Hello,

Our research group studies walking after paraplegia. We need a powered lower-limb exoskeleton in which our test wearer can stand up, sit down, walk and climb stairs on two crutches. We build one a year, for our own supervised experiments, and take it apart often.

The wearer weighs up to 100 kg and measures 350 mm across the hips, 420 mm from hip to knee and 410 mm from knee to ankle. The ankle is 105 mm above the floor in size 41 high-top shoes. We will send a scan of the trunk. Our orthotist moulds the shin cuffs and needs somewhere to bolt them.

Hips and knees must flex under power, with 150 N m peak at each and 150 degrees a second. We need the hip to go 95 degrees forward and 15 back, and the knee to bend 105. How the other leg movements are handled is up to you. Our chargers suit a 44.4 V battery; it should last half an hour at 400 W. Please aim for 25 kg, and for 750 mm over the widest point, because of our doors.

If the power fails or somebody presses stop, the knees must not fold under 100 N m. Both the wearer and a helper need a stop button. Ours for the wearer is in a crutch control with an 8-pole M12 socket. Between sessions the robot hangs below the pelvis in a fork 13 mm wide, on two M8 bolts 30 mm apart.

It is used indoors and dry, but people sweat in it. This is a premium machine: safety and weight come before price. Our workshop machines, bends, welds, prints and sews, and suppliers nearby cast, forge, mould, coat, wind springs and make circuit boards.

Regards,
The gait laboratory

---

**Standing on one foot**

The wearer and the robot together put about 1,250 N on one foot. I size the frame as if the wearer's own bones took none of it. The centre of the shoe lies 88 mm from the body's midline and the hip bearing 258 mm, so a hip must resist 1,250 N × 0.17 m = 212 N m sideways, besides its drive torque. On the toe end of the foot, 110 mm ahead of the ankle, the same load gives 137 N m.

The frame runs down the outside of the legs. The pelvic arms leave 440 mm between them at the hip axes. Each thigh beam then steps in under its hip and slopes to the knee, whose flange stands at 165 mm. The narrowest place at the top of the thighs is 390 mm, for hips of 350.

**150 N m at four joints**

A screw actuator behind the leg is slim, but over the hip's 110° its lever shrinks. A 50 mm lever needs 3,000 N in mid-travel and 150 / (0.05 × cos 55°) = 5,200 N at the ends, and it lies where the wearer sits. A rotary drive gives the same torque everywhere, so I use one module four times: a frameless motor, 89 mm across, with a size 25 strain-wave gear on the same axis.

The ratio follows from the motor's 3.6 N m peak, 1.3 N m rated and 3,500 rpm. At 1:50 the peak takes 3.0 N m before gear losses, which leaves too little. At 1:160, 150°/s means 4,000 rpm. At 1:100 the peak takes 1.5 N m before losses, the gear's rated 67 N m takes 0.67, and 175°/s is 2,917 rpm. The gear allows 157 N m as a repeated peak, so the drives hold the current to 12 A. Full torque and full speed do not come together: they need 458 W at the joint, and each drive draws at most 10 A, or 444 W.

One crossed-roller ring, 80 × 96 × 8 mm, carries the sideways moment. I estimate a static safety factor of 1.8. Each drive rides on the link below its joint, and its output flange is keyed to the link above by a tongue 46 mm wide and 18 thick. The knee drive turns about its own axis, so it adds little to the effort of swinging the shank.

The module is hollow, so no cable loops round the outside of a hip or knee drive. At the hips, two power cores and a data cable lie side by side, 11.1 mm wide, in an 11.2 mm liner. A dog meets rubber buffers at the ends of travel and lands on steel half a degree later. The drives slow to 20°/s over the last 5°. A run-in at full speed would still mean inspecting the gear.

**Hip swing and ankle on springs**

A rigid pelvis would stop the wearer shifting weight from foot to foot. A motor for it would add two modules. Instead each pelvic arm swings on a 20 mm steel pin, 10° in and 15° out. On one leg, with the other lifted, I estimate 124 N m about that pin. A polyurethane cushion, caged 7 mm short at 300 N/mm, pushes with 2,100 N on a 50 mm lever. Less the 21 N m of the return spring, that holds the pelvis level up to 84 N m. Beyond that it gives, and at 124 N m the pelvis sinks 2.8°. A stiffer cushion would sink less but strike harder. How much preload this one loses by creep has to be measured.

For a driven ankle, the motor, gear and bearing alone weigh 0.85 kg. At 0.83 m from the hip they add 0.59 kg m² to each leg's swing, so the ankle is sprung too. A die spring of 172 N/mm, fitted 7 mm short, acts on a 30 mm lever: 36 N m, less 6 from a soft spring that keeps the toes up. The wearer can therefore lean forward against 30 N m before the ankle yields. At the 15° stop the spring is squeezed 14.8 of 76 mm, just inside the 20% for long life. It then gives about 71 N m, and a steel pin takes the rest of the 137.

**When the power goes**

A relay at each joint closes the motor's phases on two resistors whenever its coil is dead. That gives 148 N m at 175°/s and less in proportion below, so it damps but cannot hold. Each knee therefore also has a spring-applied shoe on the rotor. The spring gives 70 N on a 28 mm arm, and the shoe holds at least 1.55 N m at the rotor, or 155 N m at the knee. A disc brake on the axis would widen the knee. This one lies below the drive, inside the shank cover. A solenoid lifts it. The hips stay damped only, so a helper can still seat the wearer, who must meanwhile hold the trunk up on the crutches. So that nobody falls when the arms tire, a harness is to come with the robot, and its instructions are to allow no session unless that hangs from an overhead line. Both are to be rated for wearer and robot, about 130 kg. To free the knees, a helper must first unscrew the shank lids, so the brakes need a release from outside. A knee stopped at speed under full weight may overload its gear, which must then be inspected.

Two stop loops run through the crutch control and then through a mushroom button on the backpack. Each feeds its own relay in the main supply.

**One machine, no tooling**

At one a year nothing can repay a mould or a die. Beams, arms and housings are milled from 7075-T6, and the module's round pieces are turned, with the seats that must run true cut in one chucking. Ankle axles and levers are 42CrMo4. The footplates are 8 mm titanium, laser-cut and bent cold over 20 mm. Trunk shell, covers and backpack are sintered in PA12. The shell's widths and depths are to be set from the scan, and it has a felt lining.

The backplate is among the most stressed pieces. Both hips at peak bend it with 300 N m, and beside its lower window two rails remain, each 35 mm wide. At 10 mm thick they would take 300,000 / (70 × 10² / 6) = 257 MPa. The plate is therefore 13 mm thick, at a cost of about 0.2 kg: 300,000 / (70 × 13² / 6) = 152 MPa. The alloy yields at about 500 MPa, but fatigue at the windows' edges has to be worked out.

Gears, motors, bearings, encoders, servo drives, battery and computer are bought. The servo drives sit on the thigh beams, which cool them.

Each joint is built up from its output flange. The ring gear goes over the flexspline while that is still round, and the motor follows, with its rotor turning slowly. The encoder ring is held by a set screw, so the motor can come out again. The legs are wired on the bench, bolted to the hanging pelvis and plugged in under the hip plates. The side lids and thigh straps go on last, and the lids give access to the drives and brakes.

**Against the email**

- Fit: met for the hips, with 390 mm for 350, and for the leg lengths, 420 and 410 mm with the ankle 105 mm up, but missed for the feet. The trunk shell is to be tested. The front corner of each footplate's upright presses the shoe's soft side in by up to 10 mm. The wearer may not feel it, so the footplate must carry the shoe about 15 mm further in, clear of the corner. That raises the sideways moment at the hip to 1,250 N × 0.185 m = 231 N m, for which the frame has to be recalculated first.
- Travel: met, with the hip at 108° forward for 95 and 21° back for 15, and the knee at 120° for 105.
- Torque and speed: met singly, with 150 N m and 175°/s, but not both at once: with a fifth lost in the gear, even your 150°/s takes 393 / 0.8 = 491 W of a drive's 444. Do you need both? Then its 10 A must rise.
- Battery: 222 Wh / 400 W = 33 minutes at 44.4 V by nominal capacity. Whether the pack gives the needed 200 Wh at 9 A, new and aged, has to be measured.
- Width: met, with 664 mm of your 750 over the hip lids, not counting the loose crutch lead.
- Mass: missed. My tally is about 29 kg against 25. The knee brakes and strong pelvis are part of that, and I keep them: can you accept that?
- Knees without power: 155 N m by calculation, to be tested. If the lining's friction falls from 0.4 to 0.3, a spring of 54 N would leave about 98, just short of your 100. The one of 70 N then leaves 98 × 70 / 54 = 127 N m. On its 50 mm arm the solenoid needs 70 × 28 / 50 = 39 N of its 45 to lift that, so the lift has to be tested with a worn lining.
- Stop buttons, crutch plug and stand: met, with buttons on crutch and backpack, an 8-pole M12 plug, and for your 13 mm fork a 12 mm lug with 9 mm holes 30 mm apart. The lug comes off before anyone sits down.
- Cuffs: met, with an eye on each shin bracket to bolt them to. Nobody should walk before they are fitted.
- Rising from a seat: to be tested. About 900 N with the hips 420 mm behind the knees asks for up to 378 N m, and two knees give 300. The crutches must then take (378 − 300) / 0.42 = 186 N: can your wearer push that hard? If not, the seat must be higher. Sitting down, walking and stairs: to be tested.
- Sweat: to be tested. The gears are sealed, but the motor caps have openings, so the encoders need a protective coating. The aluminium that isn't painted is to be anodised, with its fits masked.
- Wearer of 100 kg: missed. The frame is sized for it but for the thigh beams, and only with the shoes where they are now. It is to be tested once both are put right.
- Taking apart: met, down to the glued, pressed, riveted and sewn pieces, though most screws need fresh thread lock each time.
- Cost: not costed.

At inspections I would look first at the backplate's rails and at the upper screw holes of the hip servo drives in the thigh beams, where I estimate 250 MPa. The beams need more metal there; how much has to be worked out.

The model that follows lacks the stronger thigh beams, the footplates that carry the shoes further in, the harness, the outer brake release and the coatings against sweat. It is not released until it has all five.

design.py (build123d, millimetres) builds the pieces and their assembly, and ends with product, the parts list, where each made piece names the folder of its shop programs. Its other words: bodies: what moves as one, the first standing still; joins: how the copies of a body hold; joints: a tree, each at 0 in the pose drawn; stops: copies that meet at the end of a range; loops: pins that close a linkage; couples: gears, screws, belts and cables; followers: pushed along until they touch; springs: their two ends; cables: drawn only; order: each copy with the way it comes from, and how far; show: about six seconds of the product at work; carries: the load of its use; yearly: how many are made in a year; spec: the ratings, loads, sizes and flows of such a product; drives: what moves each axis; balances: it walks, flies, swims or balances; tolerances: datums, sizes and fits that matter, by piece. Part 1 of 6:

FILE: design.py
"""Powered lower-limb exoskeleton: driven hips and knees, sprung hip swing and ankles."""

import functools
import math
from collections import defaultdict
from contextlib import contextmanager

from build123d import *


# ---------------------------------------------------------------- skeleton
# The wearer faces -y, so the left leg is at +x. In a leg, u runs outward from the inner face of a joint's flange.
THIGH, SHANK, ANKLE_Z = 420, 410, 105
HIP_X, KNEE_X, SWING_X = 230, 165, 90
SIDES = {"left": 1, "right": -1}
STEP = 4
POSE = {"left": (STEP, STEP, 0), "right": (0, STEP, STEP)}  # hip forward, knee bent, toes up
HIP_Z = ANKLE_Z + SHANK + THIGH * math.cos(math.radians(STEP))
HIP_RANGE, KNEE_RANGE, ANKLE_RANGE, SWING_RANGE = (-21, 108), (-1.5, 120), (-25, 15), (-10, 15)
RATIO, RATED_NM, PEAK_NM, JOINT_SPEED = 100, 67, 150, 175
ANKLE_NM = 137  # wearer and robot on the toe end of one footplate

# ---------------------------------------------------------------- fits and standard parts
FIT, GLUE, PRESS, LEAD_IN = 0.03, 0.04, 0.06, 0.5  # off the shaft; glue gap; interference; chamfer
PILOT_FIT, PILOT_RUN_OUT = 0.01, 0.02  # the pilots that centre the gear
PITCH = {3: 0.5, 4: 0.7, 5: 0.8, 6: 1, 8: 1.25, 12: 1.75}
CLEAR = {3: 3.4, 4: 4.5, 5: 5.5, 6: 6.6, 8: 9}  # ISO 273 medium
COUNTERBORE = {3: 6.5, 4: 7.5, 5: 10, 6: 11}
CAP_HEAD = {3: 5.5, 4: 7, 5: 8.5, 6: 10, 8: 13}  # ISO 4762
BUTTON_HEAD = {3: 5.7, 4: 7.6, 5: 9.5, 6: 10.5, 8: 14}  # ISO 7380
SUNK_HEAD = 2.24  # ISO 10642, in diameters
HEX_KEY = {3: 2.5, 4: 3, 5: 4, 6: 5, 8: 6}
DOWEL_D, DOWEL_L, DOWEL_TIGHT, DOWEL_SLIP = 6, 16, 5.98, 6.06  # ISO 2338, and its holes
PEG_D, PEG_L, PEG_TIGHT, PEG_SLIP, PEG_DEEP, PEG_MOUTH, PEG_POSITION = 4, 10, 3.98, 4.05, 5.5, 0.3, 0.06  # the small dowel, ISO 2338, and its holes
INSERT_L = {3: 6, 5: 8}
LID_HOLE, LID_WELL = 4, 6.6  # for M3 button heads in printed lids, with room for shrinkage

# ---------------------------------------------------------------- joint module: z is u, x points down the link
FLANGE_D, FLANGE_T = 120, 18
TONGUE_SLOT_W, TONGUE_SLOT_U, TONGUE_END = 46, 8, -30
TONGUE_W, TONGUE_T, TONGUE_COUNTERBORE = TONGUE_SLOT_W - 0.1, 18, 6.5
TONGUE_BLIND, TONGUE_THROUGH = [[(x, y) for y in (-15, 15)] for x in (-34, 43)]  # inside and outside the seal
TONGUE_SCREWS = TONGUE_BLIND + TONGUE_THROUGH
CHANNEL_W, CHANNEL_DEEP, FLOOR_R = 13, 7, 3  # cable way in a tongue; the radius at the foot of a loaded wall
TONGUE_POCKET, TONGUE_POCKET_DEEP = (50, 30), 14
FLANGE_POCKET_R, FLANGE_POCKET_Y, FLANGE_POCKET_U = 48, 27, 13
STOP_D, STOP_U, STOP_PCD, STOP_COUNTERBORE = 100, 13, 110, 5.5  # rebate in the flange's rim
STOP_ANGLES, STOP_PEG_ANGLES, STOP_PEG_HOLE = (-35, 35, 85, 130), (-43, 43, 108, 142), 4.1
DOG_ANGLE, DOG_GAP = 14, 0.5
BUFFER_W, BUFFER_ANGLE, BUFFER_GIVE = 4, 5, 0.5  # a buffer gives so many degrees, then the dog lands on steel
DOG_TRAVEL = {"hip": (-90 - HIP_RANGE[1], -90 - HIP_RANGE[0]), "knee": (-180 + KNEE_RANGE[0], -180 + KNEE_RANGE[1])}  # from the tongue
ROLLER_ID, ROLLER_OD, ROLLER_W, ROLLER_U = 80, 96, 8, 24  # crossed roller ring RA8008
ROLLER_TOP = ROLLER_U + ROLLER_W
SEAL_ID, SEAL_OD, SEAL_W, SEAL_PRESS, SEAL_U, SEAL_LIP_D = 84, 92, 4, 0.2, 19.8, 89  # a thin seal, turned to order
CLAMP_ID, CLAMP_T, CLAMP_PCD, CLAMP_SCREWS = 64, 5, 74, 16
HOUSING_D, HOUSING_U, HOUSING_TOP, HOUSING_PCD, CLAMP_GAP = 112, 19, 41, 104, 0.2
HOUSING_ANGLES, HOUSING_PEG_ANGLES = (22, 86, 122, 160), (0, 180)  # each side of the lug: no hole stands where the ring bends most
LUG_W, LUG_END, LUG_R, LUG_TOP, LUG_NOTCH_W, LUG_NOTCH_X = 64, 105, 8, 34, 26, 89
LUG_ROOT_R, LUG_ROOT_D = 30, 126  # the blend into the ring, and how far the lug keeps the ring's thickness
LUG_SCREWS = [(x, y) for x in (70, 96) for y in (-21, 21)]
LUG_DOWELS = [(83, -21), (83, 21)]
LUG_COVER_X, LUG_COVER_Y = 83, 9
HEAD_POCKET_W = 26  # between the screws, in the head of a beam
CUP_ROOM_D, CUP_U, CUP_D, CUP_BOSS_T, CUP_PILOT_D, CUP_PCD, CUP_SCREWS = 65, 16, 62, 4.5, 24, 36, 10  # strain wave set, size 25, with its bores opened to order
SPLINE_D, SPLINE_ID, SPLINE_U, SPLINE_TOP, SPLINE_PCD, SPLINE_SCREWS = 85, 63.4, 38, 48, 75, 12
WAVE_D, WAVE_BORE, WAVE_FLAT, WAVE_TOP = 60.6, 22, 10, 47
GEAR_ROOM_D, GEAR_ROOM_TOP, WEB_BORE, WEB_TOP = 91, 43, 64, 52
SCALLOP_W, SCALLOP_SHORT, SCALLOP_U, PEG_LAND_U = 14, 11, 43, 46  # between the screws of the stack, so many degrees short of them; their floors, without and with a dowel
CORNER_CORD, CORNER_CHAMFER, CORNER_SUNK = 1, 1.4, 0.4  # O-rings in the mouths of the roller ring's seat and of the web
PLATE_RIM, PLATE_TOP, PLATE_RECESS_D, PLATE_PILOT_U, HEAD_ROOM_D = 55, 56.5, 60.6, 48.5, 8
BALL_ID, BALL_OD, BALL_W, BALL_SPLIT, BALL_U, BALL_GAP = 25, 37, 7, 28.8, 51, 5  # bearing 6805
BALL_TOP = BALL_U + 2 * BALL_W + BALL_GAP
BALL_LIP_D, BALL_COLLAR_D, SPACER_RIB_D, SPIGOT_TOP = 34, 28, 33.2, 71.5
RETAINER_D, RETAINER_T, RETAINER_PCD = 60, 1.5, 53
STATOR_ID, STATOR_OD, STATOR_U, STATOR_L, STATOR_SHOULDER, STATOR_TEETH, END_WINDING = 44, 80, 61, 10, 48, 24, 3.5
MAGNET_ID, YOKE_ID, YOKE_OD, POLES = 81, 85, 89, 28
SHAFT_BORE, SHAFT_U, SHAFT_THREAD, SHAFT_FLANGE_D, SHAFT_FLANGE_U = 16, 31, 20, 42, 72.5  # M20 x 1 for lock nut KM4
SHAFT_HOLLOW_D, SHAFT_HOLLOW_U = 20, 55
SHAFT_RELIEF_D, RELIEF_D, RELIEF_L = 18.4, 6.4, 2  # DIN 76 for M20 x 1 and M8
HUB_U, HUB_T, HUB_BORE, HUB_PCD, HUB_HOLE_D = 76, 3, 25, 35, 8
SHAFT_SEAL_D, SHAFT_SEAL_W = 21, 3  # lip seal 15 x 21 x 3
HUB_TOP = HUB_U + HUB_T
LOCKNUT_D, LOCKNUT_T = 32, 6
CAP_ID, CAP_OD, CAP_FLANGE_TOP, CAP_CEILING, CAP_TOP, CAP_HOLE = 92, 95, 60, 84.5, 87.5, 31
LEAD_W, LEAD_H, LEAD_X, LEAD_U = 6, 5.5, 37, 55.25  # way for the motor's lead
TUBE_FOOT_D, TUBE_U, TUBE_D, TUBE_BORE, TUBE_SEAT_D, TUBE_MOUTH_D, TUBE_FLARE, LINER_BORE = 18, 11, 15, 12, 14, 23, 1.8, 11.2
CODE_RING_D, CODE_RING_U, CODE_RING_TOP, CODE_SCREW_L = 29, 81, 86.5, 6
CODE_HEAD_D, CODE_HEAD_BORE, CODE_HEAD_PCD, CODE_PLUG_Y = 48, 18, 40, -27.5
TRACK_ID, TRACK_OD, TRACK_T = 60, 72, 1.5
TRACK_HEAD_X, TRACK_HEAD_D, TRACK_HEAD_PITCH, TRACK_HEAD_T = -33, 10, 20, 2
SADDLE_X, SADDLE_W, SADDLE_T, SADDLE_FOOT, SADDLE_WAY, SADDLE_SCREW_Y = 37, 8, 1.2, 2.5, (13, 5.5), 12  # clamp for the cables that leave the tube
BOARD_T = 1.6

# ---------------------------------------------------------------- knee brake: in the joint module's coordinates
BRAKE_NM, BRAKE_STROKE = 1.55, 0.6  # at the rotor, in its weaker direction; the solenoid's air gap
BRAKE_BASE_T, BRAKE_BOSS_D, BRAKE_BOSS_H, BRAKE_CORNER_R = 5, 10, 1, 3.5
BRAKE_PIVOT, BRAKE_SPRING_X, SOLENOID_X, SOLENOID_Y = (54, -10), 82, 104, 1
BRAKE_BOLT = (5, 10, 4, 8, 9, 4, 2.5)  # shoulder screw: shoulder, thread and head, each across and long, and the key
BRAKE_LEVER_U, BRAKE_LEVER_T, BRAKE_TAIL_W = CAP_FLANGE_TOP + BRAKE_BASE_T + BRAKE_BOSS_H, BRAKE_BOLT[1] - 0.2, 8
BRAKE_U = BRAKE_LEVER_U + BRAKE_LEVER_T / 2
BRAKE_WALL_W, BRAKE_WALL_T, BRAKE_WALL_TOP, BRAKE_WALL_HOLE, BRAKE_POST_W, BRAKE_POST_T = 30, 3, 77, 7, 12, 4
BRAKE_BAR_X, BRAKE_BAR_HALF, BRAKE_SPINE = 60, 25, (-17, -4)
LINING_T, LINING_ANGLES, CAP_WINDOW, CAP_WINDOW_Y = 2, (1, 17), (22, 13, 3), 5
BRAKE_SPRING_OD, BRAKE_SPRING_WIRE, BRAKE_SPRING_COILS, BRAKE_SPRING_FREE, BRAKE_SPRING_L, BRAKE_SEAT_D, BRAKE_SEAT_DEEP = 7.5, 1.2, 7, 21.3, 15.5, 8, 1.5
SOLENOID_D, SOLENOID_L, SOLENOID_PITCH, SOLENOID_TAP = 34, 17, 20, 4
ARMATURE_D, ARMATURE_T, PUSH_ROD_D, PUSH_ROD_L, PUSH_COLLAR_D, PUSH_COLLAR_T, GAP_SCREW_L = 26, 2, 4, 4.5, 6, 1, 10

# ---------------------------------------------------------------- spring strut: z runs from the eye to the trunnion
ROD_END_L, ROD_END_D, ROD_END_W, ROD_BALL_D, ROD_BALL_W = 36, 24, 9, 16, 12  # ISO 12240-4, M8
STRUT_L, STRUT_OFF = 135, 14  # eye to trunnion; axis from the face that carries the trunnion
SPRING_OD, SPRING_L, SPRING_FREE = 24, 75, 89
SPRING_WIRE, SPRING_COILS = {"swing": 4, "ankle": 3.5}, {"swing": 11, "ankle": 12}
DIE_OD, DIE_ID, DIE_FREE, DIE_L, DIE_RATE = 32, 16, 76, 69, 172  # die spring ISO 10243, heavy (red); N/mm
CAGE_D, CAGE_FLATS, CAGE_L, CAGE_SPIGOT = 30, 27, 8, 4  # the cup on which the die spring stands, and its seat
TRUNNION_D, TRUNNION_L, TRUNNION_T, TRUNNION_RECESS, TRUNNION_TAP = 30, 26, 18, 24, 9.5
GUIDE_BORE, GUIDE_OD, GUIDE_L, GUIDE_COLLAR, GUIDE_SPIGOT = 12.1, 15, 17, 2, 4
ROD_D, ROD_SLIM_D, ROD_GUIDED, ROD_FLAT_L, ROD_FLAT_DEEP = 12, 10, 28, 12, 1
ROD_THREADS = {"swing": (31, 20), "ankle": (31, 15)}  # at the eye, and at the free end
SEAT_T, SEAT_FLATS, SEAT_SPIGOT_D, SEAT_SPIGOT_L = 3, 21, 15, 6
SPRING_NEAR = TRUNNION_T / 2 + GUIDE_COLLAR
SPRING_FAR = SPRING_NEAR + SPRING_L
ROD_HALF, ROD_SHOULDER = SPRING_FAR - SEAT_SPIGOT_L, TRUNNION_T / 2 + CAGE_L
EYE_SPACER_D, EYE_SPACER_FOOT, EYE_SPACER_L, EYE_FLATS, EYE_FLAT_L, EYE_PIN_L, EYE_FILLET = 12, 18, 15.5, 15, 8, 20, 0.4
EYE_STUD_D, EYE_STUD_PITCH, EYE_STUD_RELIEF_D = 12, 1.25, 10  # the spacer's thread in the ankle lever
EYE_WASHER = (8.4, 16, 0, 1.6)  # ISO 7089, M8
BUSH_FLANGE = 1
# ISO 3547: bore, outside, flange, length under the flange, and the flange's thickness
WIDE_BUSH, LONG_BUSH, PIVOT_BUSH, ANKLE_BUSH = (16, 18, 24, 7, BUSH_FLANGE), (16, 18, 24, 16, BUSH_FLANGE), (20, 23, 30, 15, 1.5), (25, 28, 35, 7, 1.5)
TRUNNION_WALL = {"swing": WIDE_BUSH[3], "ankle": LONG_BUSH[3]}

# ---------------------------------------------------------------- pelvis: z from the hip axis
BACK_Y, BACK_T, BACK_HALF, BACK_BOTTOM, BACK_TOP, EAR_R = 137, 13, 78, -42, 258, 22
BACK_REAR = BACK_Y + BACK_T
BACK_WINDOWS = [(0, 95, 48, 98, 22), (0, 200, 116, 96, 14)]  # x, z, width, height, corner radius
BACK_WAIST_HALF, BACK_WAIST_Z, BACK_WAIST_R, BACK_WAIST_EDGE_R = 59, 77, 28, 5
BACK_FOOT_HOLES = [(x, -23) for x in (-20, 20)]
EYE_WINDOW_D, BACK_FOOT_HALF = 22, 56
SWING_LEVER, SWING_LEVER_R, SWING_LEVER_Z = 50, 11, -2
LEDGE_Y, LEDGE_Z, LEDGE_R, LEDGE_ROOM = 188, -3.5, 20, 11  # the crown on which the plunger stands; it passes the axis's height in mid-stroke
STRUT_X, STRUT_Y = SWING_X - SWING_LEVER, BACK_REAR + STRUT_OFF
ARM_GAP = PIVOT_BUSH[4] + 0.2
ARM_Y, ARM_REAR, ARM_R, ARM_BAND_T, ARM_CHANNEL_END = BACK_REAR + ARM_GAP, 198.5, 90, 16, 80
ARM_X = HIP_X - SWING_X + TONGUE_SLOT_U - TONGUE_T  # inner face, from the swing axis
ARM_HUB_X = 19
ARM_BACK = [(32, ARM_REAR), (60, 220), (184, 220), (198, 150), (194, 92)]
ARM_INSIDE = [(ARM_HUB_X, 182), (53, 208), (71, 208), (83, 216), (109, 216), (122, 207), (135, 216), (165, 216), (183, 204), (191, 164), (184, 150), (193, 136), (192, 113), (182, 103), (182, 92)]
ARM_BOSSES = [(66, 214), (122, 214), (178, 214), (191, 150), (188, 98)]
ARM_BAND_ANGLES, ARM_CORNER_R = (24, 56, 88), 9
HIP_PLATE_T, HIP_PLATE_X, HIP_PLATE_Y, HIP_PLATE_HOLE = 2, 32, 86, (56, 186)
GROMMET_BORE, GROMMET_D, GROMMET_RIM, GROMMET_LIP = 12, 20, 25, 1.5
LEG_SOCKET_X, LEG_PLUG_L, LEG_PLUG_W, LEG_PLUG_H, LEG_PLUG_NOSE, LEG_SOCKET_FOOT, LEG_SOCKET_PITCH = 100, 22, 18, 10, 8, 5, 24
BRIDGE_Y, BRIDGE_T, BRIDGE_HALF, BRIDGE_TOP, COLUMN_HALF = ARM_REAR + ARM_GAP, 10, 53, 32, 9
EAR_ROOT_R, EAR_BLEND_R, SILL_R = 18, 5, 9  # where the ears' upper edge, their front and the sill meet the column
SILL_POCKET, SILL_POCKET_Y, SILL_POCKET_DEEP = (50, 36), 182, 11
CUSHION_D, CUSHION_BORE, CUSHION_FREE, CUSHION_L, CUSHION_RATE, CUSHION_Y = 32, 13.5, 50, 43, 300, 194  # polyurethane spring ISO 10069-1; N/mm
PLUNGER_D, PLUNGER_T, PLUNGER_STEM_D, PLUNGER_TAP, PLUNGER_FOOT_D, PLUNGER_Z = 36, 4, 13, 15, 10, 10
YOKE_BUSH_BORE, YOKE_BUSH_OD, YOKE_BUSH_COLLAR = 10.1, 13, 2
BOLT_D, BOLT_L, BOLT_THREAD_L, BOLT_HEAD_D, BOLT_HEAD_H = 10, 25, 13, 16, 7  # shoulder screw ISO 7379, M8
YOKE_Y, YOKE_Z, YOKE_WINDOW_X, YOKE_WINDOW_Z = CUSHION_Y - CUSHION_D / 2, PLUNGER_Z + PLUNGER_T + CUSHION_L + YOKE_BUSH_COLLAR, 62, 4
BRIDGE_SCREWS, BRIDGE_DOWELS = [(-45, -34), (45, -34), (0, 23)], [(0, -34), (0, 4)]
PIN_D, PIN_NECK_D, PIN_THREAD, PIN_THREAD_L, PIN_BORE, PIN_BORE_L, PIN_RELIEF_D, PIN_RELIEF_L = 20, 16, 12, 24, 14, 50, 9.4, 3
PIN_FLATS, PIN_FLAT_L = 8, 5
STAND_LUG_T, STAND_LUG_W, STAND_LUG_L, STAND_BAR_W, STAND_BAR_H, STAND_ROWS, STAND_HOLES, STAND_WINDOW_D = 12, 48, 93, 90, 11, 30, (-43, -73), 20
STAND_Y, STAND_SCREWS = BACK_REAR + STAND_LUG_T, [(x, y) for x in (-33, 33) for y in (0, STAND_ROWS)]
STAND_WINDOWS = [(x, 22) for x in (-12, 12)]

# ---------------------------------------------------------------- trunk: z from the hip axis
SHELL_T, SHELL_HALF, SHELL_FRONT, SHELL_FLANK, SHELL_TOP, SHELL_POWER = 4, 150, 35, 65, 344, 2.3
SHELL_ROWS = [(-45, 172, 137), (20, 172, 134), (80, 167, 127), (124, SHELL_HALF, 123), (200, SHELL_HALF, 128), (300, SHELL_HALF, 136), (350, 147, 139)]  # z, half width, back
SHELL_HEM = [(55, -35), (85, -22), (128, 32), (175, 90)]  # x, z
LINER_T, LINER_SHORT, LINER_BOTTOM, LINER_SEAM_X, LINER_SEAM, LINER_SEAM_DEEP = 6, 6, 78, 10, 1.5, 0.4
SACRUM_Y, SACRUM_LEAN = 132, 5
SPINE_X, SPINE_Z, SPINE_W = (-66, 66), (40, 246), 8
SHELL_SCREWS = [(x, z) for x in SPINE_X for z in SPINE_Z]
RIVET_Y, RIVET_Z, RIVET_D = 50, (152, 212, 272), 4
PAD_T, WEB_T = 5, 2
# Soft pieces lie round the waist: inner radius, thickness, angles at which they leave the round, rows of (length from the front, lower edge, upper edge).
RIGHT_WING = (SHELL_HALF, PAD_T, (-90, 90), [(-268, 132, 292), (-240, 129, 297), (-160, 104, 266), (-82, 104, 218), (-58, 106, 196)])
LEFT_WING = (SHELL_HALF, PAD_T, (-90, 90), [(66, 150, 200), (120, 138, 226), (165, 118, 258), (240, 128, 297), (268, 132, 292)])
RIGHT_PAD = (SHELL_HALF + PAD_T, PAD_T, (-65, 65), [(-279, 114, 122), (-245, 106, 150), (-180, 96, 150), (-100, 84, 130), (-40, 58, 101), (15, 46, 76)])
LEFT_PAD = (SHELL_HALF + PAD_T, PAD_T, (-65, 65), [(88, 28, 66), (120, 38, 88), (168, 60, 130), (235, 88, 151), (265, 99, 142), (300, 112, 120)])
SACRUM_PAD = (474, LINER_T, (-90, 90), [(length, low, LINER_BOTTOM - 1) for length, low in ((-126, 33), (-84, -18), (-50, -32), (50, -32), (84, -18), (126, 33))])
UPPER_STRAP = (SHELL_HALF + PAD_T, WEB_T, (-90, 90), [(-110, 186, 210), (-40, 155, 178), (10, 143, 165), (45, 144, 167), (70, 151, 177), (95, 167, 193), (120, 183, 209), (140, 196, 222)])
MIDDLE_STRAP = (SHELL_HALF + PAD_T, WEB_T, (-90, 66), [(-110, 143, 167), (-40, 114, 138), (10, 104, 127), (60, 108, 132), (100, 127, 153), (125, 143, 169), (150, 159, 185), (175, 175, 201), (285, 247, 269)])
BELT_STRAP = (SHELL_HALF + 2 * PAD_T, WEB_T, (-90, 90), [(-70, 74, 99), (0, 44, 68), (55, 30, 53), (72, 29, 53), (95, 35, 61), (120, 51, 77), (145, 67, 93), (165, 80, 106)])
BUCKLES = [(UPPER_STRAP, 95), (MIDDLE_STRAP, 150), (BELT_STRAP, 120)]
BUCKLE_L, BUCKLE_W, BUCKLE_H, BUCKLE_SLOT, BUCKLE_SLANT, BUCKLE_FLANGE, CATCH_BACK = 44, 30, 9, 23, 33, (4, 1.5), 11.5
LADDER_PITCH, LADDER_GAP, LADDER_W, LADDER_DEEP, LADDER_TEETH = 4, 2.6, 16, 1, (-20, 9)  # counted from the catch

# ---------------------------------------------------------------- backpack: z from the hip axis
PACK_W, PACK_H, PACK_Z, PACK_R, PACK_REAR, PACK_LID, PACK_WALL = 366, 192, 186, 28, 238, 11.5, 2
PACK_BOTTOM, PACK_TOP = PACK_Z - PACK_H / 2, PACK_Z + PACK_H / 2
PACK_BOSS_R, PACK_RIB_H, PACK_RIB_X, PACK_RIB_Z = 6, 6, (-88, 88), (192,)
TUNNEL_HALF, TUNNEL_Y, TUNNEL_TOP = 57, 179.5, 246
PACK_SCREWS = [(x, z) for x in (-68, 68) for z in (112, 216)]
PACK_LID_SCREWS = [(x, z) for x in (-91, 91) for z in (PACK_BOTTOM + 7.5, PACK_TOP - 7.5)] + [(x, PACK_Z) for x in (7.5 - PACK_W / 2, PACK_W / 2 - 7.5)]
BATTERY_W, BATTERY_H, BATTERY_T, BATTERY_Z, BATTERY_Y = 150, 80, 59, 139, TUNNEL_Y + PACK_WALL
FOAM_W, FOAM_H, FOAM_T = 120, 60, 10
BOARD_Y = 160
POWER_BOARD_W, POWER_BOARD_H, POWER_BOARD_R, POWER_BOARD_AT = 86, 150, 3, (125, 188)
POWER_BOARD_HOLES = [(x, y) for x in (-38, 38) for y in (-70, 0, 70)]
POWER_SOCKETS = {"battery": (22, 68), "left leg": (4, -67), "right leg": (24, -67), "left logic": (-27, -68), "right logic": (-13, -68), "computer": (-25, -58),
                 "crutch": (-29, -50), "stop": (-34, -31), "switch": (-24, 68), "dump": (14, -38)}
COMPUTER_W, COMPUTER_H, COMPUTER_AT = 72, 100, (-128, 196)
COMPUTER_HOLES = [(x, y) for x in (-31, 31) for y in (-45, 45)]
COMPUTER_SOCKETS = {"right leg": (16, -39), "left leg": (-2, -39), "battery": (-19, -39), "power": (-14, 41)}
SWITCH_X, SWITCH_Y, SWITCH_HOLE = 112, 216, 16
GUARD_D, GUARD_H, CHARGE_X = 26, 10, -70
DUMP_W, DUMP_H, DUMP_T, DUMP_FOOT, DUMP_AT, DUMP_Y, DUMP_PITCH = 64, 36, 14, 2, (0, 224), TUNNEL_Y + 9, 74
GLAND_X, GLAND_Y, GLAND_D = -122, 186, 12
DRIVER_HOLE = 10

# ---------------------------------------------------------------- thigh: x is u, z from the hip axis
BEAM_TOP, BEAM_HEAD_END = -62, -106
THIGH_IN, THIGH_OUT, THIGH_SHOULDER, THIGH_FOOT, THIGH_END = -35, -20, -88, -300, -354
THIGH_SEAT = KNEE_X + TONGUE_SLOT_U - HIP_X
THIGH_FOOT_T, THIGH_POCKET_W, THIGH_LAST_POCKET_W, THIGH_FLOOR, THIGH_SLOT_TOP = 12, 48, 56, 2, -316
THIGH_POCKETS = [(-110, -158), (-161, -199), (-202, -248), (-251, -298)]
THIGH_CROWN, THIGH_HEAD_FLOOR, THIGH_NECK_POCKET = -1, -10, (-86, -125, -29)
THIGH_NECK_R, THIGH_RIB_U, THIGH_RAIL_END, THIGH_HOLE, THIGH_HOLE_D = 30, -32, -330, (-15, -96), 22
KNEE_LEVER_L, KNEE_CHANNEL_END, KNEE_RAMP_L, KNEE_RAMP_TIP = 134, 116, 16, 2
KNEE_LEVER_SCREWS = [(x, y) for x in (76, 108) for y in (-15, 15)]
KNEE_LEVER_DOWELS = [(92, -15), (92, 15)]
RAIL_Y, THIGH_TABS = 28, (-232, -322)
SERVO_W, SERVO_L, SERVO_BASE, SERVO_H, SERVO_PITCH, SERVO_Z = 64, 66, 3, 20, 58, {"hip": -193, "knee": -271}
SERVO_SOCKETS = {"power in": (-18, 16), "data in": (-6, 16), "encoder": (6, 16), "brake": (18, 16), "motor": (18, 0), "power out": (-18, -16), "data out": (-6, -16), "sole": (6, -16)}
RELAY_L, RELAY_W, RELAY_H, RELAY_FOOT, RELAY_PITCH, RELAY_WALL, RELAY_Z = 28, 21.5, 36, 2, 38, 3, {"hip": -145.5, "knee": -122.5}
RESISTOR_W, RESISTOR_L, RESISTOR_T, RESISTOR_HOLE, RESISTOR_Y, RESISTOR_Z = 16, 21, 5, 5, 11, {"hip": -193, "knee": -236}  # TO-247

# ---------------------------------------------------------------- shank and foot: x is u, z from the knee axis, in the foot from the floor
SHANK_IN, SHANK_OUT, CHEEK_T, CHEEK_R, CHEEK_HALF, FORK_DEEP = -12, 15, 7, 19, 14, 41
SHANK_EDGE = [(LUG_W / 2, BEAM_TOP), (LUG_W / 2, -175), (21, -345), (CHEEK_HALF, -378), (CHEEK_HALF, -SHANK)]
SHANK_RAIL, SHANK_FLOOR, SHANK_POCKETS, SHANK_TAB_Y = 4, 2.5, [(-168, -210), (-213, -257), (-285, -344)], 20.5
DIE_ROOM, DIE_ROOM_RAIL, DIE_ROOM_U = (-167, -258), 3, SHANK_OUT + STRUT_OFF - DIE_OD / 2 - 1  # a shallow pocket under the die spring
ANKLE_LEVER, ANKLE_LEVER_ANGLE, ANKLE_LEVER_T, ANKLE_TRUNNION = 30, 13, 12, 139
ANKLE_PIN_D, ANKLE_PIN_HOLE, ANKLE_PIN_L, ANKLE_PIN_R, ANKLE_HEX = 8, 7.97, 26, 25, 21
PINCH_X, PINCH_Y, PINCH_WALL, PINCH_SLIT, PINCH_TAP = -16, -17, 6, 1.5, 10.5  # the lever's clamp screw
AXLE_FLANGE_D, AXLE_FLANGE_T, AXLE_SHOULDER_D, AXLE_SHOULDER_T, AXLE_FILLET, AXLE_PCD, AXLE_DOWEL_L = 58, 5, 32, 1.5, 2, 45, 12
AXLE_HEX, AXLE_HEX_R, AXLE_BORE, AXLE_BORE_END, AXLE_END, CLIP_D, CLIP_OD, CLIP_T = ANKLE_HEX - FIT, 1.5, 13, 2, 20, 12, 23, 1.3
UPRIGHT_U = SHANK_IN - ANKLE_BUSH[4] - 0.1 - AXLE_SHOULDER_T - AXLE_FLANGE_T
SHIN_Z, SHIN_T, SHIN_W, SHIN_REACH, SHIN_HOOK, SHIN_TAIL, SHIN_SCREW_Y, SHIN_SLOT = -140, 24, 26, 70, (-20, -30), 24, 14, (-120, -147)
SHIN_WINDOW, SHIN_EYE_D, SHIN_HOLE_D, SHIN_HOLES = (-92, -160), 10, 17, (0, -29, -48)
SHIN_POCKET_W, SHIN_POCKET, SHIN_FLOOR, SHANK_HEAD_POCKET = 15, (-110, -163), 3, -67
SHIN_SIDE_POCKET_Y, SHIN_SIDE_POCKET_W, FORK_POCKET = 24.5, 7, (22, -347, -365)
SHIN_PLATE_W, SHIN_PLATE_T, SHIN_PLATE_Z, CALF_PAD_Z = 44, 5, (-130, -208), (-150, -208)
BIG_WASHER = (6.6, 22, 0, 2)  # ISO 7094, M6
FOOTPLATE_T, FOOTPLATE_R, FOOTPLATE_NECK, FOOTPLATE_TOP_R = 8, 20, (-86, 26), AXLE_FLANGE_D / 2  # titanium grade 2 bends cold over 2.5 thicknesses
FOOTPLATE_TOE, FOOTPLATE_HEEL, FOOTPLATE_CROTCH, SOLE_LEAD_W, SHOE_BED_Z = -112, 50, 10, 56, 28
FOOTPLATE_PLAN = [(8, FOOTPLATE_HEEL), (-24, FOOTPLATE_HEEL), (-27, 10), (-20, -50), (-4, FOOTPLATE_TOE), (26, FOOTPLATE_TOE), (26, FOOTPLATE_NECK[0])]  # from the shoe's middle
FOOTPLATE_SCREWS = [(x, y) for x in (-16, 16) for y in (-52, 4)]
FILM_W, FILM_L, FILM_T = 22, 140, 0.5
SHOE_U, TOE_OUT, OUTSOLE_T, INSOLE_Z, SHOE_WALL = -77, 6, 8, 30, 6
TREAD_T = 2  # the rubber of the outsole; the rest of its thickness is cork
SHOE_ROWS = [(OUTSOLE_T, -197, 72, 55, 39), (32, -197, 73, 55, 40), (48, -192, 74, 53, 41), (60, -173, 73, 49, 41), (69, -138, 71, 45, 41),
             (83, -102, 68, 40, 40), (100, -70, 64, 37, 39), (118, -53, 62, 37, 39), (142, -50, 62, 39, 39), (190, -52, 64, 41, 40)]  # z, toe, heel, half widths there
SHOE_SLANT, SHOE_COLLAR_Z, SHOE_STRAP_Z, SHOE_STRAP_W, LACE_X, LACE_Y, LACE_PITCH, LACE_ROWS = 17, 146, 110, 24, -2, -142, 14, 6
SHOE_SEAM, SHOE_SEAM_DEEP, TOE_SEAM, LACE_STAY_W, EYELET_D, EYELET_X, VENT_D = 1.5, 0.7, (-148, 44, 24), 50, 4, 19, 2.5  # toe seam: middle and half axes
SHOE_VENTS = [(x, y) for y, row in ((-164, (-18, -6, 6, 18)), (-156, (-26, -13, 0, 13, 26)), (-144, (-33, 33)), (-132, (-33, 33))) for x in row]

# ---------------------------------------------------------------- leg covers: x is u
COVER_R, COVER_WALL, COVER_U, COVER_GAP, LID_WALL, SEAM = 60, 2, 20, 0.5, 2, 0.3
COVER_OPENING, HIP_COVER_END, TAB_T, TAB_W = 60, -95, 3, 10
LID_SCREW_IN, LID_BOSS_D, LID_PILLAR_D, LID_FLOOR = 7.5, 13, 9.4, 2.5
LINE_W, LINE_DEEP, COVER_RIM, KNEE_SEAM_Z = 1, 0.5, 4, -62  # sunk lines: along the lid, and under the knee's drum
SHANK_PANEL, SHANK_PANEL_AT = (10, 44), (50, -147)  # a sunk field beside the left shin bracket
ASLANT = Rot(38, 0, 0)  # long covers are printed corner to corner
# flank: half depth, z; inner: u, z; side: z, u of the seam, u of the crown; screws: z
THIGH_COVER = dict(flank=[(COVER_R, 0), (COVER_R, -60), (44, -240), (44, -330), (37, -346)],
                   inner=[(COVER_U, -52), (-25, -86), (-47, -300), (-47, -350)],
                   side=[(-346, 25, 31), (-325, 26, 38), (-275, 30, 39), (-195, 40, 57), (-145, 53, 79), (-85, 66, 97), (0, 70, 102), (COVER_R, 70, 102)],
                   screws=(-70, -170, -258), ribs=())
SHANK_COVER = dict(flank=[(COVER_R, 0), (35, -49), (35, -100), (42, -190), (42, -260), (39, -370)],
                   inner=[(COVER_U, -54), (0, -68), (-6, -235), (-10, -374)],
                   side=[(-370, 45, 51), (-240, 57, 73), (-125, 65, 90), (-60, 71, 98), (0, 72, 102), (COVER_R, 72, 102)],
                   screws=(-112, -225, -290), ribs=((46, -128), (44, -166)))

# ---------------------------------------------------------------- leg straps, as they are stowed
STRAP_T, STRAP_PITCH, FOLD_R = 1.5, 2, 2
THIGH_STRAP_Z, THIGH_STRAP_W, THIGH_STRAP_R, THIGH_STRAP_END, THIGH_STRAP_TAIL = -296, 50, 10, -28, 55
STRAP_SLOT_U, STRAP_SLOT_W, STRAP_SLOT_L = -41, 5, THIGH_STRAP_W + 1
RING_WIRE, RING_BOW, RING_Y, RING_SEAM, RING_NECK, RING_NECK_ANGLE = 4, 33, 56, 15, 5.5, 30
ROLL_W, ROLL_R, ROLL_L, ROLL_TURNS, ROLL_TAIL = 50, 9.5, 44, 4, 8
CLEAT_Z, CLEAT_T, CLEAT_W, CLEAT_H, CLEAT_SLOT_Y, CLEAT_BAR, CLEAT_SCREW_Y, CLEAT_WINDOW = -77, 5, 60, 64, 35, 7, 20, (24, 40)

# ---------------------------------------------------------------- cables
POWER_D, CORE_D, DATA_D, PAIR_D, THIN_D, BATTERY_CORE_D = 5, 3.5, 4, 3, 2, 5.5
CORE_ASIDE, LOGIC_ASIDE, BRAKE_ASIDE, XT60_PITCH = 3.8, (2.6, 2), (2.6, -2), 7.2  # a leg's two cores, its logic lead and its brakes' feed, from the data cable between them
TIE_W, TIE_T, TIE_HEAD = 2.5, 1, 4.5
SOLE_PLUG_D, SOLE_PLUG_L, SOLE_PLUG_AT = 6, 24, (30, 34, -310)


# ================================================================ features that many pieces share
STAND, HANG = (Align.CENTER, Align.CENTER, Align.MIN), (Align.CENTER, Align.CENTER, Align.MAX)
ROUND = "round"  # a corner of a turned profile has a radius, not a chamfer
X, Y, Z = Vector(1, 0, 0), Vector(0, 1, 0), Vector(0, 0, 1)


def at(point, z=Z, x=None):
    """A place whose z points the given way."""
    return Plane(point, x_dir=x, z_dir=z).location


def polar(radius, degrees):
    return radius * math.cos(math.radians(degrees)), radius * math.sin(math.radians(degrees))


def bolt_circle(pcd, count, first=None):
    """Evenly spaced points, which straddle the x axis unless the first angle is given."""
    return [polar(pcd / 2, (180 / count if first is None else first) + 360 * k / count) for k in range(count)]


def on_z(points, z, way=1):
    return [at((x, y, z), Z * way, X) for x, y in points]


def on_y(points, y, way=1):
    return [at((x, y, z), Y * way, X) for x, z in points]


def on_x(points, x, way=1):
    return [at((x, y, z), X * way, Y) for y, z in points]


def down_link(points, top=0):
    """A pattern of the joint module as (y, z) of a link."""
    return [(y, top - x) for x, y in points]


def drill(places, d, depth):
    with Locations(*places):
        Cylinder(d / 2, depth, align=HANG, mode=Mode.SUBTRACT)


def tap(places, d, depth):
    """A blind thread, with three pitches of core hole under it."""
    drill(places, d, depth)
    drill(places, round(d - PITCH[d] + 0.01, 1), depth + 3 * PITCH[d])


def ream(places, d, depth, blind=False, mouth=LEAD_IN):
    """A close hole with its lead-in; a blind one has the drilled hole under it."""
    drill(places, d, depth)
    with Locations(*places):
        Cone(d / 2, d / 2 + mouth, mouth, align=HANG, mode=Mode.SUBTRACT)
    if blind:
        drill(places, round(d - 0.2, 1), depth + 1.5)


def counterbore(places, d, deep, depth):
    drill(places, CLEAR[d], depth)
    drill(places, COUNTERBORE[d], deep)


def countersink(places, d, depth):
    drill(places, CLEAR[d], depth)
    with Locations(*places):
        Cone(d / 2, SUNK_HEAD * d / 2, (SUNK_HEAD - 1) * d / 2, align=HANG, mode=Mode.SUBTRACT)


def corners(profile):
    """A turned profile of (diameter, z) or (diameter, z, chamfer) as (radius, z) points."""
    points, out = [Vector(p[0] / 2, p[1]) for p in profile], []
    for k, (row, p) in enumerate(zip(profile, points)):
        near = (points[k - 1], points[(k + 1) % len(points)])
        out += [p + (q - p).normalized() * row[2] for q in near] if len(row) > 2 else [p]
    return [(p.X, p.Y) for p in out]


def turn(profile, mode=Mode.ADD):
    with BuildSketch(Plane.XZ) as half:
        with BuildLine():
            Polyline(*corners([row[:2] if ROUND in row else row for row in profile]), close=True)
        make_face()
        for d, z, radius, _ in (row for row in profile if ROUND in row):
            fillet(half.vertices().sort_by_distance((d / 2, z, 0))[0], radius)
    revolve(half.sketch, Axis.Z, mode=mode)


def ring(bore, outside, bottom, top, inner_edge=(), outer_edge=()):
    return [(bore, bottom, *inner_edge), (outside, bottom, *outer_edge), (outside, top, *outer_edge), (bore, top, *inner_edge)]


def outline(plane, points, radii=None):
    """A polygon on a plane; radii rounds the corners with those numbers."""
    with BuildSketch(plane) as face:
        with BuildLine():
            Polyline(*points, close=True)
        make_face()
        for k, radius in (radii or {}).items():
            fillet(face.vertices().sort_by_distance((*points[k], 0))[0], radius)
    return face.sketch


def sector(inner, outer, start, end):
    with BuildSketch() as face:
        with BuildLine():
            CenterArc((0, 0), inner, start, end - start)
            CenterArc((0, 0), outer, start, end - start)
            for angle in (start, end):
                Line(polar(inner, angle), polar(outer, angle))
        make_face()
    return face.sketch


def run_starts(runs):
    """Where each run of a folded strap begins. A run is a straight length, and the angle and inner radius of the fold after it."""
    starts = [Pos()]
    for length, angle, radius in runs[:-1]:
        middle = math.copysign(radius + STRAP_T / 2, angle)
        starts.append(starts[-1] * Pos(length, middle) * Rot(0, 0, angle) * Pos(0, -middle))
    return starts


def folded(runs):
    """The edge of a strap that starts along x."""
    with BuildSketch() as edge:
        for start, (length, angle, radius) in zip(run_starts(runs), runs):
            with Locations(start):
                Rectangle(length, STRAP_T, align=(Align.MIN, Align.CENTER))
            if angle:
                first = math.copysign(90, -angle)
                add(start * Pos(length, math.copysign(radius + STRAP_T / 2, angle)) * sector(radius, radius + STRAP_T, *sorted((first, first + angle))))
    return edge.sketch


def eased(rows, x):
    """The row at x, on curves that pass through the given rows and never overshoot them."""
    rates = [[(v - u) / (b[0] - a[0]) for u, v in zip(a, b)] for a, b in zip(rows, rows[1:])]
    slopes = [rates[0], *([2 * p * q / (p + q) if p * q > 0 else 0 for p, q in zip(a, b)] for a, b in zip(rates, rates[1:])), rates[-1]]
    k = min(max(sum(r[0] <= x for r in rows) - 1, 0), len(rows) - 2)
    h = rows[k + 1][0] - rows[k][0]
    t = (x - rows[k][0]) / h
    return [(1 + 2 * t) * (1 - t) ** 2 * a + t * (1 - t) ** 2 * h * p + t * t * (3 - 2 * t) * b + t * t * (t - 1) * h * q
            for a, b, p, q in zip(rows[k], rows[k + 1], slopes[k], slopes[k + 1])]


def spread(first, last, count):
    return [first + (last - first) * k / (count - 1) for k in range(count)]


def full(degrees, power):
    """A point of the unit superellipse: power 2 is a circle, 3 is full."""
    return [math.copysign(round(abs(v), 12) ** (2 / power), v) for v in polar(1, degrees)]


def arch(middle, across, up, power):
    """Half a superellipse from middle + across over middle + up to middle - across."""
    rays = [polar(1, angle) for angle in range(0, 181, 15)]
    points = [middle + (across * a + up * b) / (abs(a) ** power + abs(b) ** power) ** (1 / power) for a, b in rays]
    return Edge.make_spline(points, [up * math.radians(15), up * -math.radians(15)], parameters=list(range(len(rays))), scale=False)


def mirrored(piece):
    with BuildPart() as other:
        add(piece)
        mirror(about=Plane.YZ, mode=Mode.REPLACE)
    return other.part


# ================================================================ the joint module
OUTPUT_FLANGE = [(TUBE_FOOT_D, 0), (FLANGE_D, 0, 1.5), (FLANGE_D, STOP_U, LEAD_IN), (STOP_D, STOP_U), (STOP_D, FLANGE_T, LEAD_IN), (SEAL_ID, FLANGE_T),
                 (SEAL_ID, ROLLER_U, LEAD_IN), (ROLLER_ID, ROLLER_U), (ROLLER_ID, ROLLER_TOP - CLAMP_GAP, LEAD_IN), (CUP_ROOM_D, ROLLER_TOP - CLAMP_GAP, LEAD_IN),
                 (CUP_ROOM_D, CUP_U), (TUBE_FOOT_D, CUP_U, LEAD_IN)]
CLAMP_HOLES = bolt_circle(CLAMP_PCD, CLAMP_SCREWS)

def make_output_flange():
    """The bright ring of a joint: keyed to the link above, it carries the flexspline and the roller ring."""
    with BuildPart() as flange:
        turn(OUTPUT_FLANGE)
        with BuildSketch():
            SlotCenterPoint((FLANGE_D / 2, 0), (TONGUE_END, 0), TONGUE_SLOT_W)
        extrude(amount=TONGUE_SLOT_U, mode=Mode.SUBTRACT)
        with BuildSketch():
            SlotCenterPoint((FLANGE_D / 2, 0), (TONGUE_END, 0), TONGUE_SLOT_W + 2 * LEAD_IN)
        extrude(amount=LEAD_IN, taper=45, mode=Mode.SUBTRACT)
        with BuildSketch() as pockets:
            Circle(FLANGE_POCKET_R)
            Rectangle(FLANGE_D, 2 * FLANGE_POCKET_Y, mode=Mode.SUBTRACT)
            fillet(pockets.vertices().filter_by(lambda v: abs(v.Y) < FLANGE_POCKET_Y + 1), 5.5)
        extrude(amount=FLANGE_POCKET_U, mode=Mode.SUBTRACT)
        drill(on_z([(0, 0)], 0, -1), TUBE_MOUTH_D, TUBE_U)
        tap(on_z(TONGUE_BLIND, TONGUE_SLOT_U, -1), 6, 10.5)
        drill(on_z(TONGUE_THROUGH, FLANGE_T), 6, FLANGE_T)
        drill(on_z(bolt_circle(CUP_PCD, CUP_SCREWS, 0), CUP_U), 5, CUP_U)
        tap(on_z(CLAMP_HOLES, ROLLER_TOP), 3, 8.5)
        screws, pegs = ([polar(STOP_PCD / 2, a) for a in sorted({a * hand for a in angles for hand in SIDES.values()})] for angles in (STOP_ANGLES, STOP_PEG_ANGLES))
        counterbore(on_z(screws, 0, -1), 4, STOP_COUNTERBORE, STOP_U)
        ream(on_z(pegs, STOP_U), PEG_TIGHT, PEG_DEEP, blind=True, mouth=PEG_MOUTH)
    return flange.part


def stop_ends(joint):
    """The angles at which the stop sector begins and ends."""
    room = DOG_ANGLE / 2 + BUFFER_GIVE
    return DOG_TRAVEL[joint][1] + room, DOG_TRAVEL[joint][0] + 360 - room


def buffer_angles(joint):
    first, last = stop_ends(joint)
    return first - BUFFER_GIVE + BUFFER_ANGLE / 2, last + BUFFER_GIVE - BUFFER_ANGLE / 2


def buffer_plan(width):
    return sector((STOP_PCD - width) / 2, (STOP_PCD + width) / 2, -BUFFER_ANGLE / 2, BUFFER_ANGLE / 2)


def stop_sector(joint):
    """Screws hold it down, and dowels take the dog's blow."""
    with BuildPart() as stop:
        extrude(sector(STOP_D / 2 + 0.3, FLANGE_D / 2, *stop_ends(joint)), FLANGE_T - STOP_U, Z)
        for angle in buffer_angles(joint):
            extrude(Rot(0, 0, angle) * buffer_plan(BUFFER_W + 0.4), FLANGE_T - STOP_U, Z, mode=Mode.SUBTRACT)
        drill(on_z([polar(STOP_PCD / 2, a) for a in STOP_ANGLES], 0, -1), 4, FLANGE_T - STOP_U)
        ream(on_z([polar(STOP_PCD / 2, a) for a in STOP_PEG_ANGLES], FLANGE_T - STOP_U), STOP_PEG_HOLE, FLANGE_T - STOP_U, mouth=PEG_MOUTH)
    return stop.part


def make_hip_stop():
    return stop_sector("hip")


def make_knee_stop():
    return stop_sector("knee")


def make_stop_buffer():
    with BuildPart() as buffer:
        extrude(buffer_plan(BUFFER_W), FLANGE_T - STOP_U, Z)
    return buffer.part


STACK_ANGLES = sorted(hand * angle for angle in HOUSING_ANGLES for hand in SIDES.values())
STACK_SCREWS = [polar(HOUSING_PCD / 2, angle) for angle in STACK_ANGLES]
HOUSING_PEGS = [polar(HOUSING_PCD / 2, angle) for angle in HOUSING_PEG_ANGLES]
SCALLOPS = list(zip(STACK_ANGLES, STACK_ANGLES[1:] + [STACK_ANGLES[0] + 360]))
PEG_SCALLOPS = [ends for ends in SCALLOPS if sum(ends) / 2 in HOUSING_PEG_ANGLES]


def housing_plan(grow=0):
    """The ring, and the lug that blends into it."""
    with BuildSketch() as plan:
        Circle(HOUSING_D / 2 + grow)
        Rectangle(LUG_END, LUG_W + 2 * grow, align=(Align.MIN, Align.CENTER))
        fillet(plan.vertices().filter_by(lambda v: 0 < v.X < HOUSING_D / 2), LUG_ROOT_R - grow)
        fillet(plan.vertices().group_by(Axis.X)[-1], LUG_R)
    return plan.sketch


def make_bearing_housing():
    """Holds the roller ring and the seal; its lug carries the link below, and its dog meets the stops."""
    thick = HOUSING_TOP - HOUSING_U
    with BuildPart() as housing:
        with BuildSketch(Plane.XY.offset(HOUSING_U)):
            add(housing_plan())
            with Locations((LUG_END, 0)):
                RectangleRounded(2 * (LUG_END - LUG_NOTCH_X), LUG_NOTCH_W, LUG_R, mode=Mode.SUBTRACT)
        extrude(amount=thick)
        turn([(LUG_ROOT_D, LUG_TOP, FLOOR_R, ROUND), (3 * LUG_END, LUG_TOP), (3 * LUG_END, HOUSING_TOP), (LUG_ROOT_D, HOUSING_TOP)], Mode.SUBTRACT)
        dog = Plane.XY.offset(HOUSING_U) * sector(STOP_D / 2 + DOG_GAP, FLANGE_D / 2, -DOG_ANGLE / 2, DOG_ANGLE / 2)
        extrude(dog, HOUSING_U - STOP_U - DOG_GAP, -Z)
        ream(on_z([(0, 0)], HOUSING_TOP), ROLLER_OD, HOUSING_TOP - ROLLER_U, mouth=CORNER_CHAMFER - CLAMP_GAP)
        ream(on_z([(0, 0)], ROLLER_U), SEAL_OD, ROLLER_U - SEAL_U, mouth=0.4)
        drill(on_z([(0, 0)], SEAL_U), SEAL_LIP_D, SEAL_U - HOUSING_U)
        ream(on_z(HOUSING_PEGS, HOUSING_TOP), PEG_TIGHT, PEG_DEEP, blind=True, mouth=PEG_MOUTH)
        tap(on_z(STACK_SCREWS, HOUSING_TOP), 4, 7.5)
        drill(on_z(LUG_SCREWS, LUG_TOP), CLEAR[8], thick)
        ream(on_z(LUG_DOWELS, HOUSING_U, -1), DOWEL_SLIP, thick)
        tap(on_z([(LUG_COVER_X, y) for y in (-LUG_COVER_Y, LUG_COVER_Y)], LUG_TOP), 4, 8.5)
    return housing.part


CLAMP_RING = [(CLAMP_ID, ROLLER_TOP), (SEAL_ID, ROLLER_TOP), (SEAL_ID, ROLLER_TOP + CLAMP_T, LEAD_IN), (CLAMP_ID, ROLLER_TOP + CLAMP_T)]


def make_clamp_ring():
    """Its screws press the roller ring's inner race down with twice the force that a wearer on one leg takes off it."""
    with BuildPart() as clamp:
        turn(CLAMP_RING)
        countersink(on_z(CLAMP_HOLES, ROLLER_TOP + CLAMP_T), 3, CLAMP_T)
    return clamp.part


FLEXSPLINE_HOUSING = [(GEAR_ROOM_D, ROLLER_TOP), (ROLLER_OD - PILOT_FIT, ROLLER_TOP, 0.3), (ROLLER_OD - PILOT_FIT, HOUSING_TOP + CLAMP_GAP), (HOUSING_D, HOUSING_TOP + CLAMP_GAP, LEAD_IN),
                      (HOUSING_D, WEB_TOP, LEAD_IN), (WEB_BORE, WEB_TOP, CORNER_CHAMFER), (WEB_BORE, SPLINE_TOP), (SPLINE_D, SPLINE_TOP), (SPLINE_D, GEAR_ROOM_TOP, LEAD_IN),
                      (GEAR_ROOM_D, GEAR_ROOM_TOP)]
SPLINE_HOLES = bolt_circle(SPLINE_PCD, SPLINE_SCREWS)


def scallop(bottom, top, between=SCALLOPS):
    """Takes the rim away between the screws of the stack."""
    with BuildSketch(Plane.XY.offset(bottom)) as gaps:
        for first, last in between:
            with BuildLine(mode=Mode.PRIVATE) as path:
                CenterArc((0, 0), HOUSING_D / 2, first + SCALLOP_SHORT, last - first - 2 * SCALLOP_SHORT)
            SlotArc(path.line.edge(), SCALLOP_W)
    extrude(gaps.sketch, top - bottom, Z, mode=Mode.SUBTRACT)


def make_flexspline_housing():
    """The wall round the gear. Its web carries the circular spline, its spigot clamps the roller ring's outer race, and two dowels pass the torque to the bearing housing."""
    with BuildPart() as housing:
        turn(FLEXSPLINE_HOUSING)
        scallop(PEG_LAND_U, WEB_TOP, PEG_SCALLOPS)
        scallop(SCALLOP_U, WEB_TOP, [ends for ends in SCALLOPS if ends not in PEG_SCALLOPS])
        drill(on_z(STACK_SCREWS + SPLINE_HOLES, WEB_TOP), CLEAR[4], WEB_TOP - HOUSING_TOP)
        ream(on_z(HOUSING_PEGS, HOUSING_TOP + CLAMP_GAP, -1), PEG_SLIP, PEG_LAND_U - HOUSING_TOP, mouth=PEG_MOUTH)
    return housing.part


MOTOR_PLATE = [(PLATE_RECESS_D, PLATE_PILOT_U), (WEB_BORE - PILOT_FIT, PLATE_PILOT_U, LEAD_IN), (WEB_BORE - PILOT_FIT, WEB_TOP), (HOUSING_D, WEB_TOP, LEAD_IN),
               (HOUSING_D, PLATE_RIM, LEAD_IN), (CAP_ID - FIT, PLATE_RIM), (CAP_ID - FIT, PLATE_TOP, LEAD_IN), (STATOR_SHOULDER, PLATE_TOP), (STATOR_SHOULDER, STATOR_U),
               (STATOR_ID - GLUE, STATOR_U), (STATOR_ID - GLUE, SPIGOT_TOP, LEAD_IN), (BALL_LIP_D, SPIGOT_TOP), (BALL_LIP_D, BALL_TOP), (BALL_OD, BALL_TOP),
               (BALL_OD, BALL_U, LEAD_IN), (PLATE_RECESS_D, BALL_U)]


def lead_way():
    """The slot in which the motor's lead passes under the rotor and the cap."""
    with BuildSketch(Plane.XY.offset(WEB_TOP)) as way:
        SlotCenterPoint((HOUSING_D / 2, 0), (LEAD_X, 0), LEAD_W)
    extrude(way.sketch, LEAD_U + LEAD_H / 2 - WEB_TOP, mode=Mode.SUBTRACT)


def make_motor_plate():
    """Centres the input bearings and the stator in the web's bore; it lifts off over the circular spline's screws."""
    with BuildPart() as plate:
        turn(MOTOR_PLATE)
        scallop(WEB_TOP, PLATE_RIM)
        drill(on_z(STACK_SCREWS, PLATE_RIM), CLEAR[4], PLATE_RIM - WEB_TOP)
        drill(on_z(SPLINE_HOLES, PLATE_TOP), HEAD_ROOM_D, PLATE_TOP - WEB_TOP)
        drill(on_z(bolt_circle(RETAINER_PCD, 3), PLATE_TOP), 3, PLATE_TOP - BALL_U)
        lead_way()
    return plate.part


def make_bearing_retainer():
    with BuildPart() as retainer:
        turn(ring(BALL_LIP_D, RETAINER_D, 0, RETAINER_T))
        drill(on_z(bolt_circle(RETAINER_PCD, 3), RETAINER_T), CLEAR[3], RETAINER_T)
    return retainer.part


INNER_SPACER = [(BALL_ID + 0.2, 0), (BALL_COLLAR_D, 0), (BALL_COLLAR_D, 1), (SPACER_RIB_D, 1), (SPACER_RIB_D, BALL_GAP - 1), (BALL_COLLAR_D, BALL_GAP - 1),
                (BALL_COLLAR_D, BALL_GAP), (BALL_ID + 0.2, BALL_GAP, 0.3)]
OUTER_SPACER = ring(BALL_LIP_D, BALL_OD - 0.2, 0, BALL_GAP)


def make_inner_spacer():
    """Its rib keeps it near the middle of the outer spacer until the shaft comes."""
    with BuildPart() as spacer:
        turn(INNER_SPACER)
    return spacer.part


def make_outer_spacer():
    with BuildPart() as spacer:
        turn(OUTER_SPACER)
    return spacer.part


WAVE_SEAT, SHAFT_SEAL_U = (SPLINE_U + 1, BALL_U + 1), HUB_TOP - LEAD_IN - SHAFT_SEAL_W
INPUT_SHAFT = [(SHAFT_BORE, SHAFT_U), (SHAFT_THREAD, SHAFT_U, 0.7), (SHAFT_THREAD, WAVE_SEAT[0] - RELIEF_L), (SHAFT_RELIEF_D, WAVE_SEAT[0] - RELIEF_L), (SHAFT_RELIEF_D, WAVE_SEAT[0]),
               (WAVE_BORE - PILOT_FIT, WAVE_SEAT[0], LEAD_IN), (WAVE_BORE - PILOT_FIT, WAVE_SEAT[1]), (BALL_ID, WAVE_SEAT[1], LEAD_IN), (BALL_ID, BALL_TOP), (BALL_COLLAR_D, BALL_TOP),
               (BALL_COLLAR_D, SHAFT_FLANGE_U), (SHAFT_FLANGE_D, SHAFT_FLANGE_U, 0.3), (SHAFT_FLANGE_D, HUB_U, 0.3), (HUB_BORE - FIT, HUB_U),
               (HUB_BORE - FIT, HUB_TOP, LEAD_IN), (SHAFT_SEAL_D, HUB_TOP, LEAD_IN), (SHAFT_SEAL_D, SHAFT_SEAL_U), (SHAFT_HOLLOW_D, SHAFT_SEAL_U),
               (SHAFT_HOLLOW_D, SHAFT_HOLLOW_U), (SHAFT_BORE, SHAFT_HOLLOW_U - 2)]


def make_input_shaft():
    """Hollow, and sealed on the cable tube; a flat drives the wave generator."""
    with BuildPart() as shaft:
        turn(INPUT_SHAFT)
        with Locations((WAVE_FLAT, 0, WAVE_SEAT[0])):
            Box(WAVE_BORE, WAVE_BORE, WAVE_SEAT[1] - WAVE_SEAT[0], align=(Align.MIN, Align.CENTER, Align.MIN), mode=Mode.SUBTRACT)
        drill(on_z(bolt_circle(HUB_PCD, 4), HUB_U), 3, HUB_U - SHAFT_FLANGE_U)
    return shaft.part


ROTOR_HUB = [(HUB_BORE, HUB_U), (YOKE_ID - GLUE, HUB_U, 0.3), (YOKE_ID - GLUE, HUB_TOP - 1), (YOKE_OD, HUB_TOP - 1), (YOKE_OD, HUB_TOP), (HUB_BORE, HUB_TOP)]


def make_rotor_hub():
    with BuildPart() as hub:
        turn(ROTOR_HUB)
        countersink(on_z(bolt_circle(HUB_PCD, 4), HUB_TOP), 3, HUB_T)
        drill(on_z(bolt_circle(TRACK_ID - 10, 8, 0), HUB_TOP), HUB_HOLE_D, HUB_T)
    return hub.part


MOTOR_CAP = [(CAP_ID, PLATE_RIM, 0.3), (HOUSING_D, PLATE_RIM, LEAD_IN), (HOUSING_D, CAP_FLANGE_TOP, LEAD_IN), (CAP_OD, CAP_FLANGE_TOP), (CAP_OD, CAP_TOP, 1.5),
             (CAP_HOLE, CAP_TOP), (CAP_HOLE, CAP_CEILING), (CAP_ID, CAP_CEILING)]
TRACK_HEAD_SCREWS = [(TRACK_HEAD_X, y * TRACK_HEAD_PITCH / 2) for y in (-1, 1)]
CODE_HEAD_SCREWS = bolt_circle(CODE_HEAD_PCD, 3)
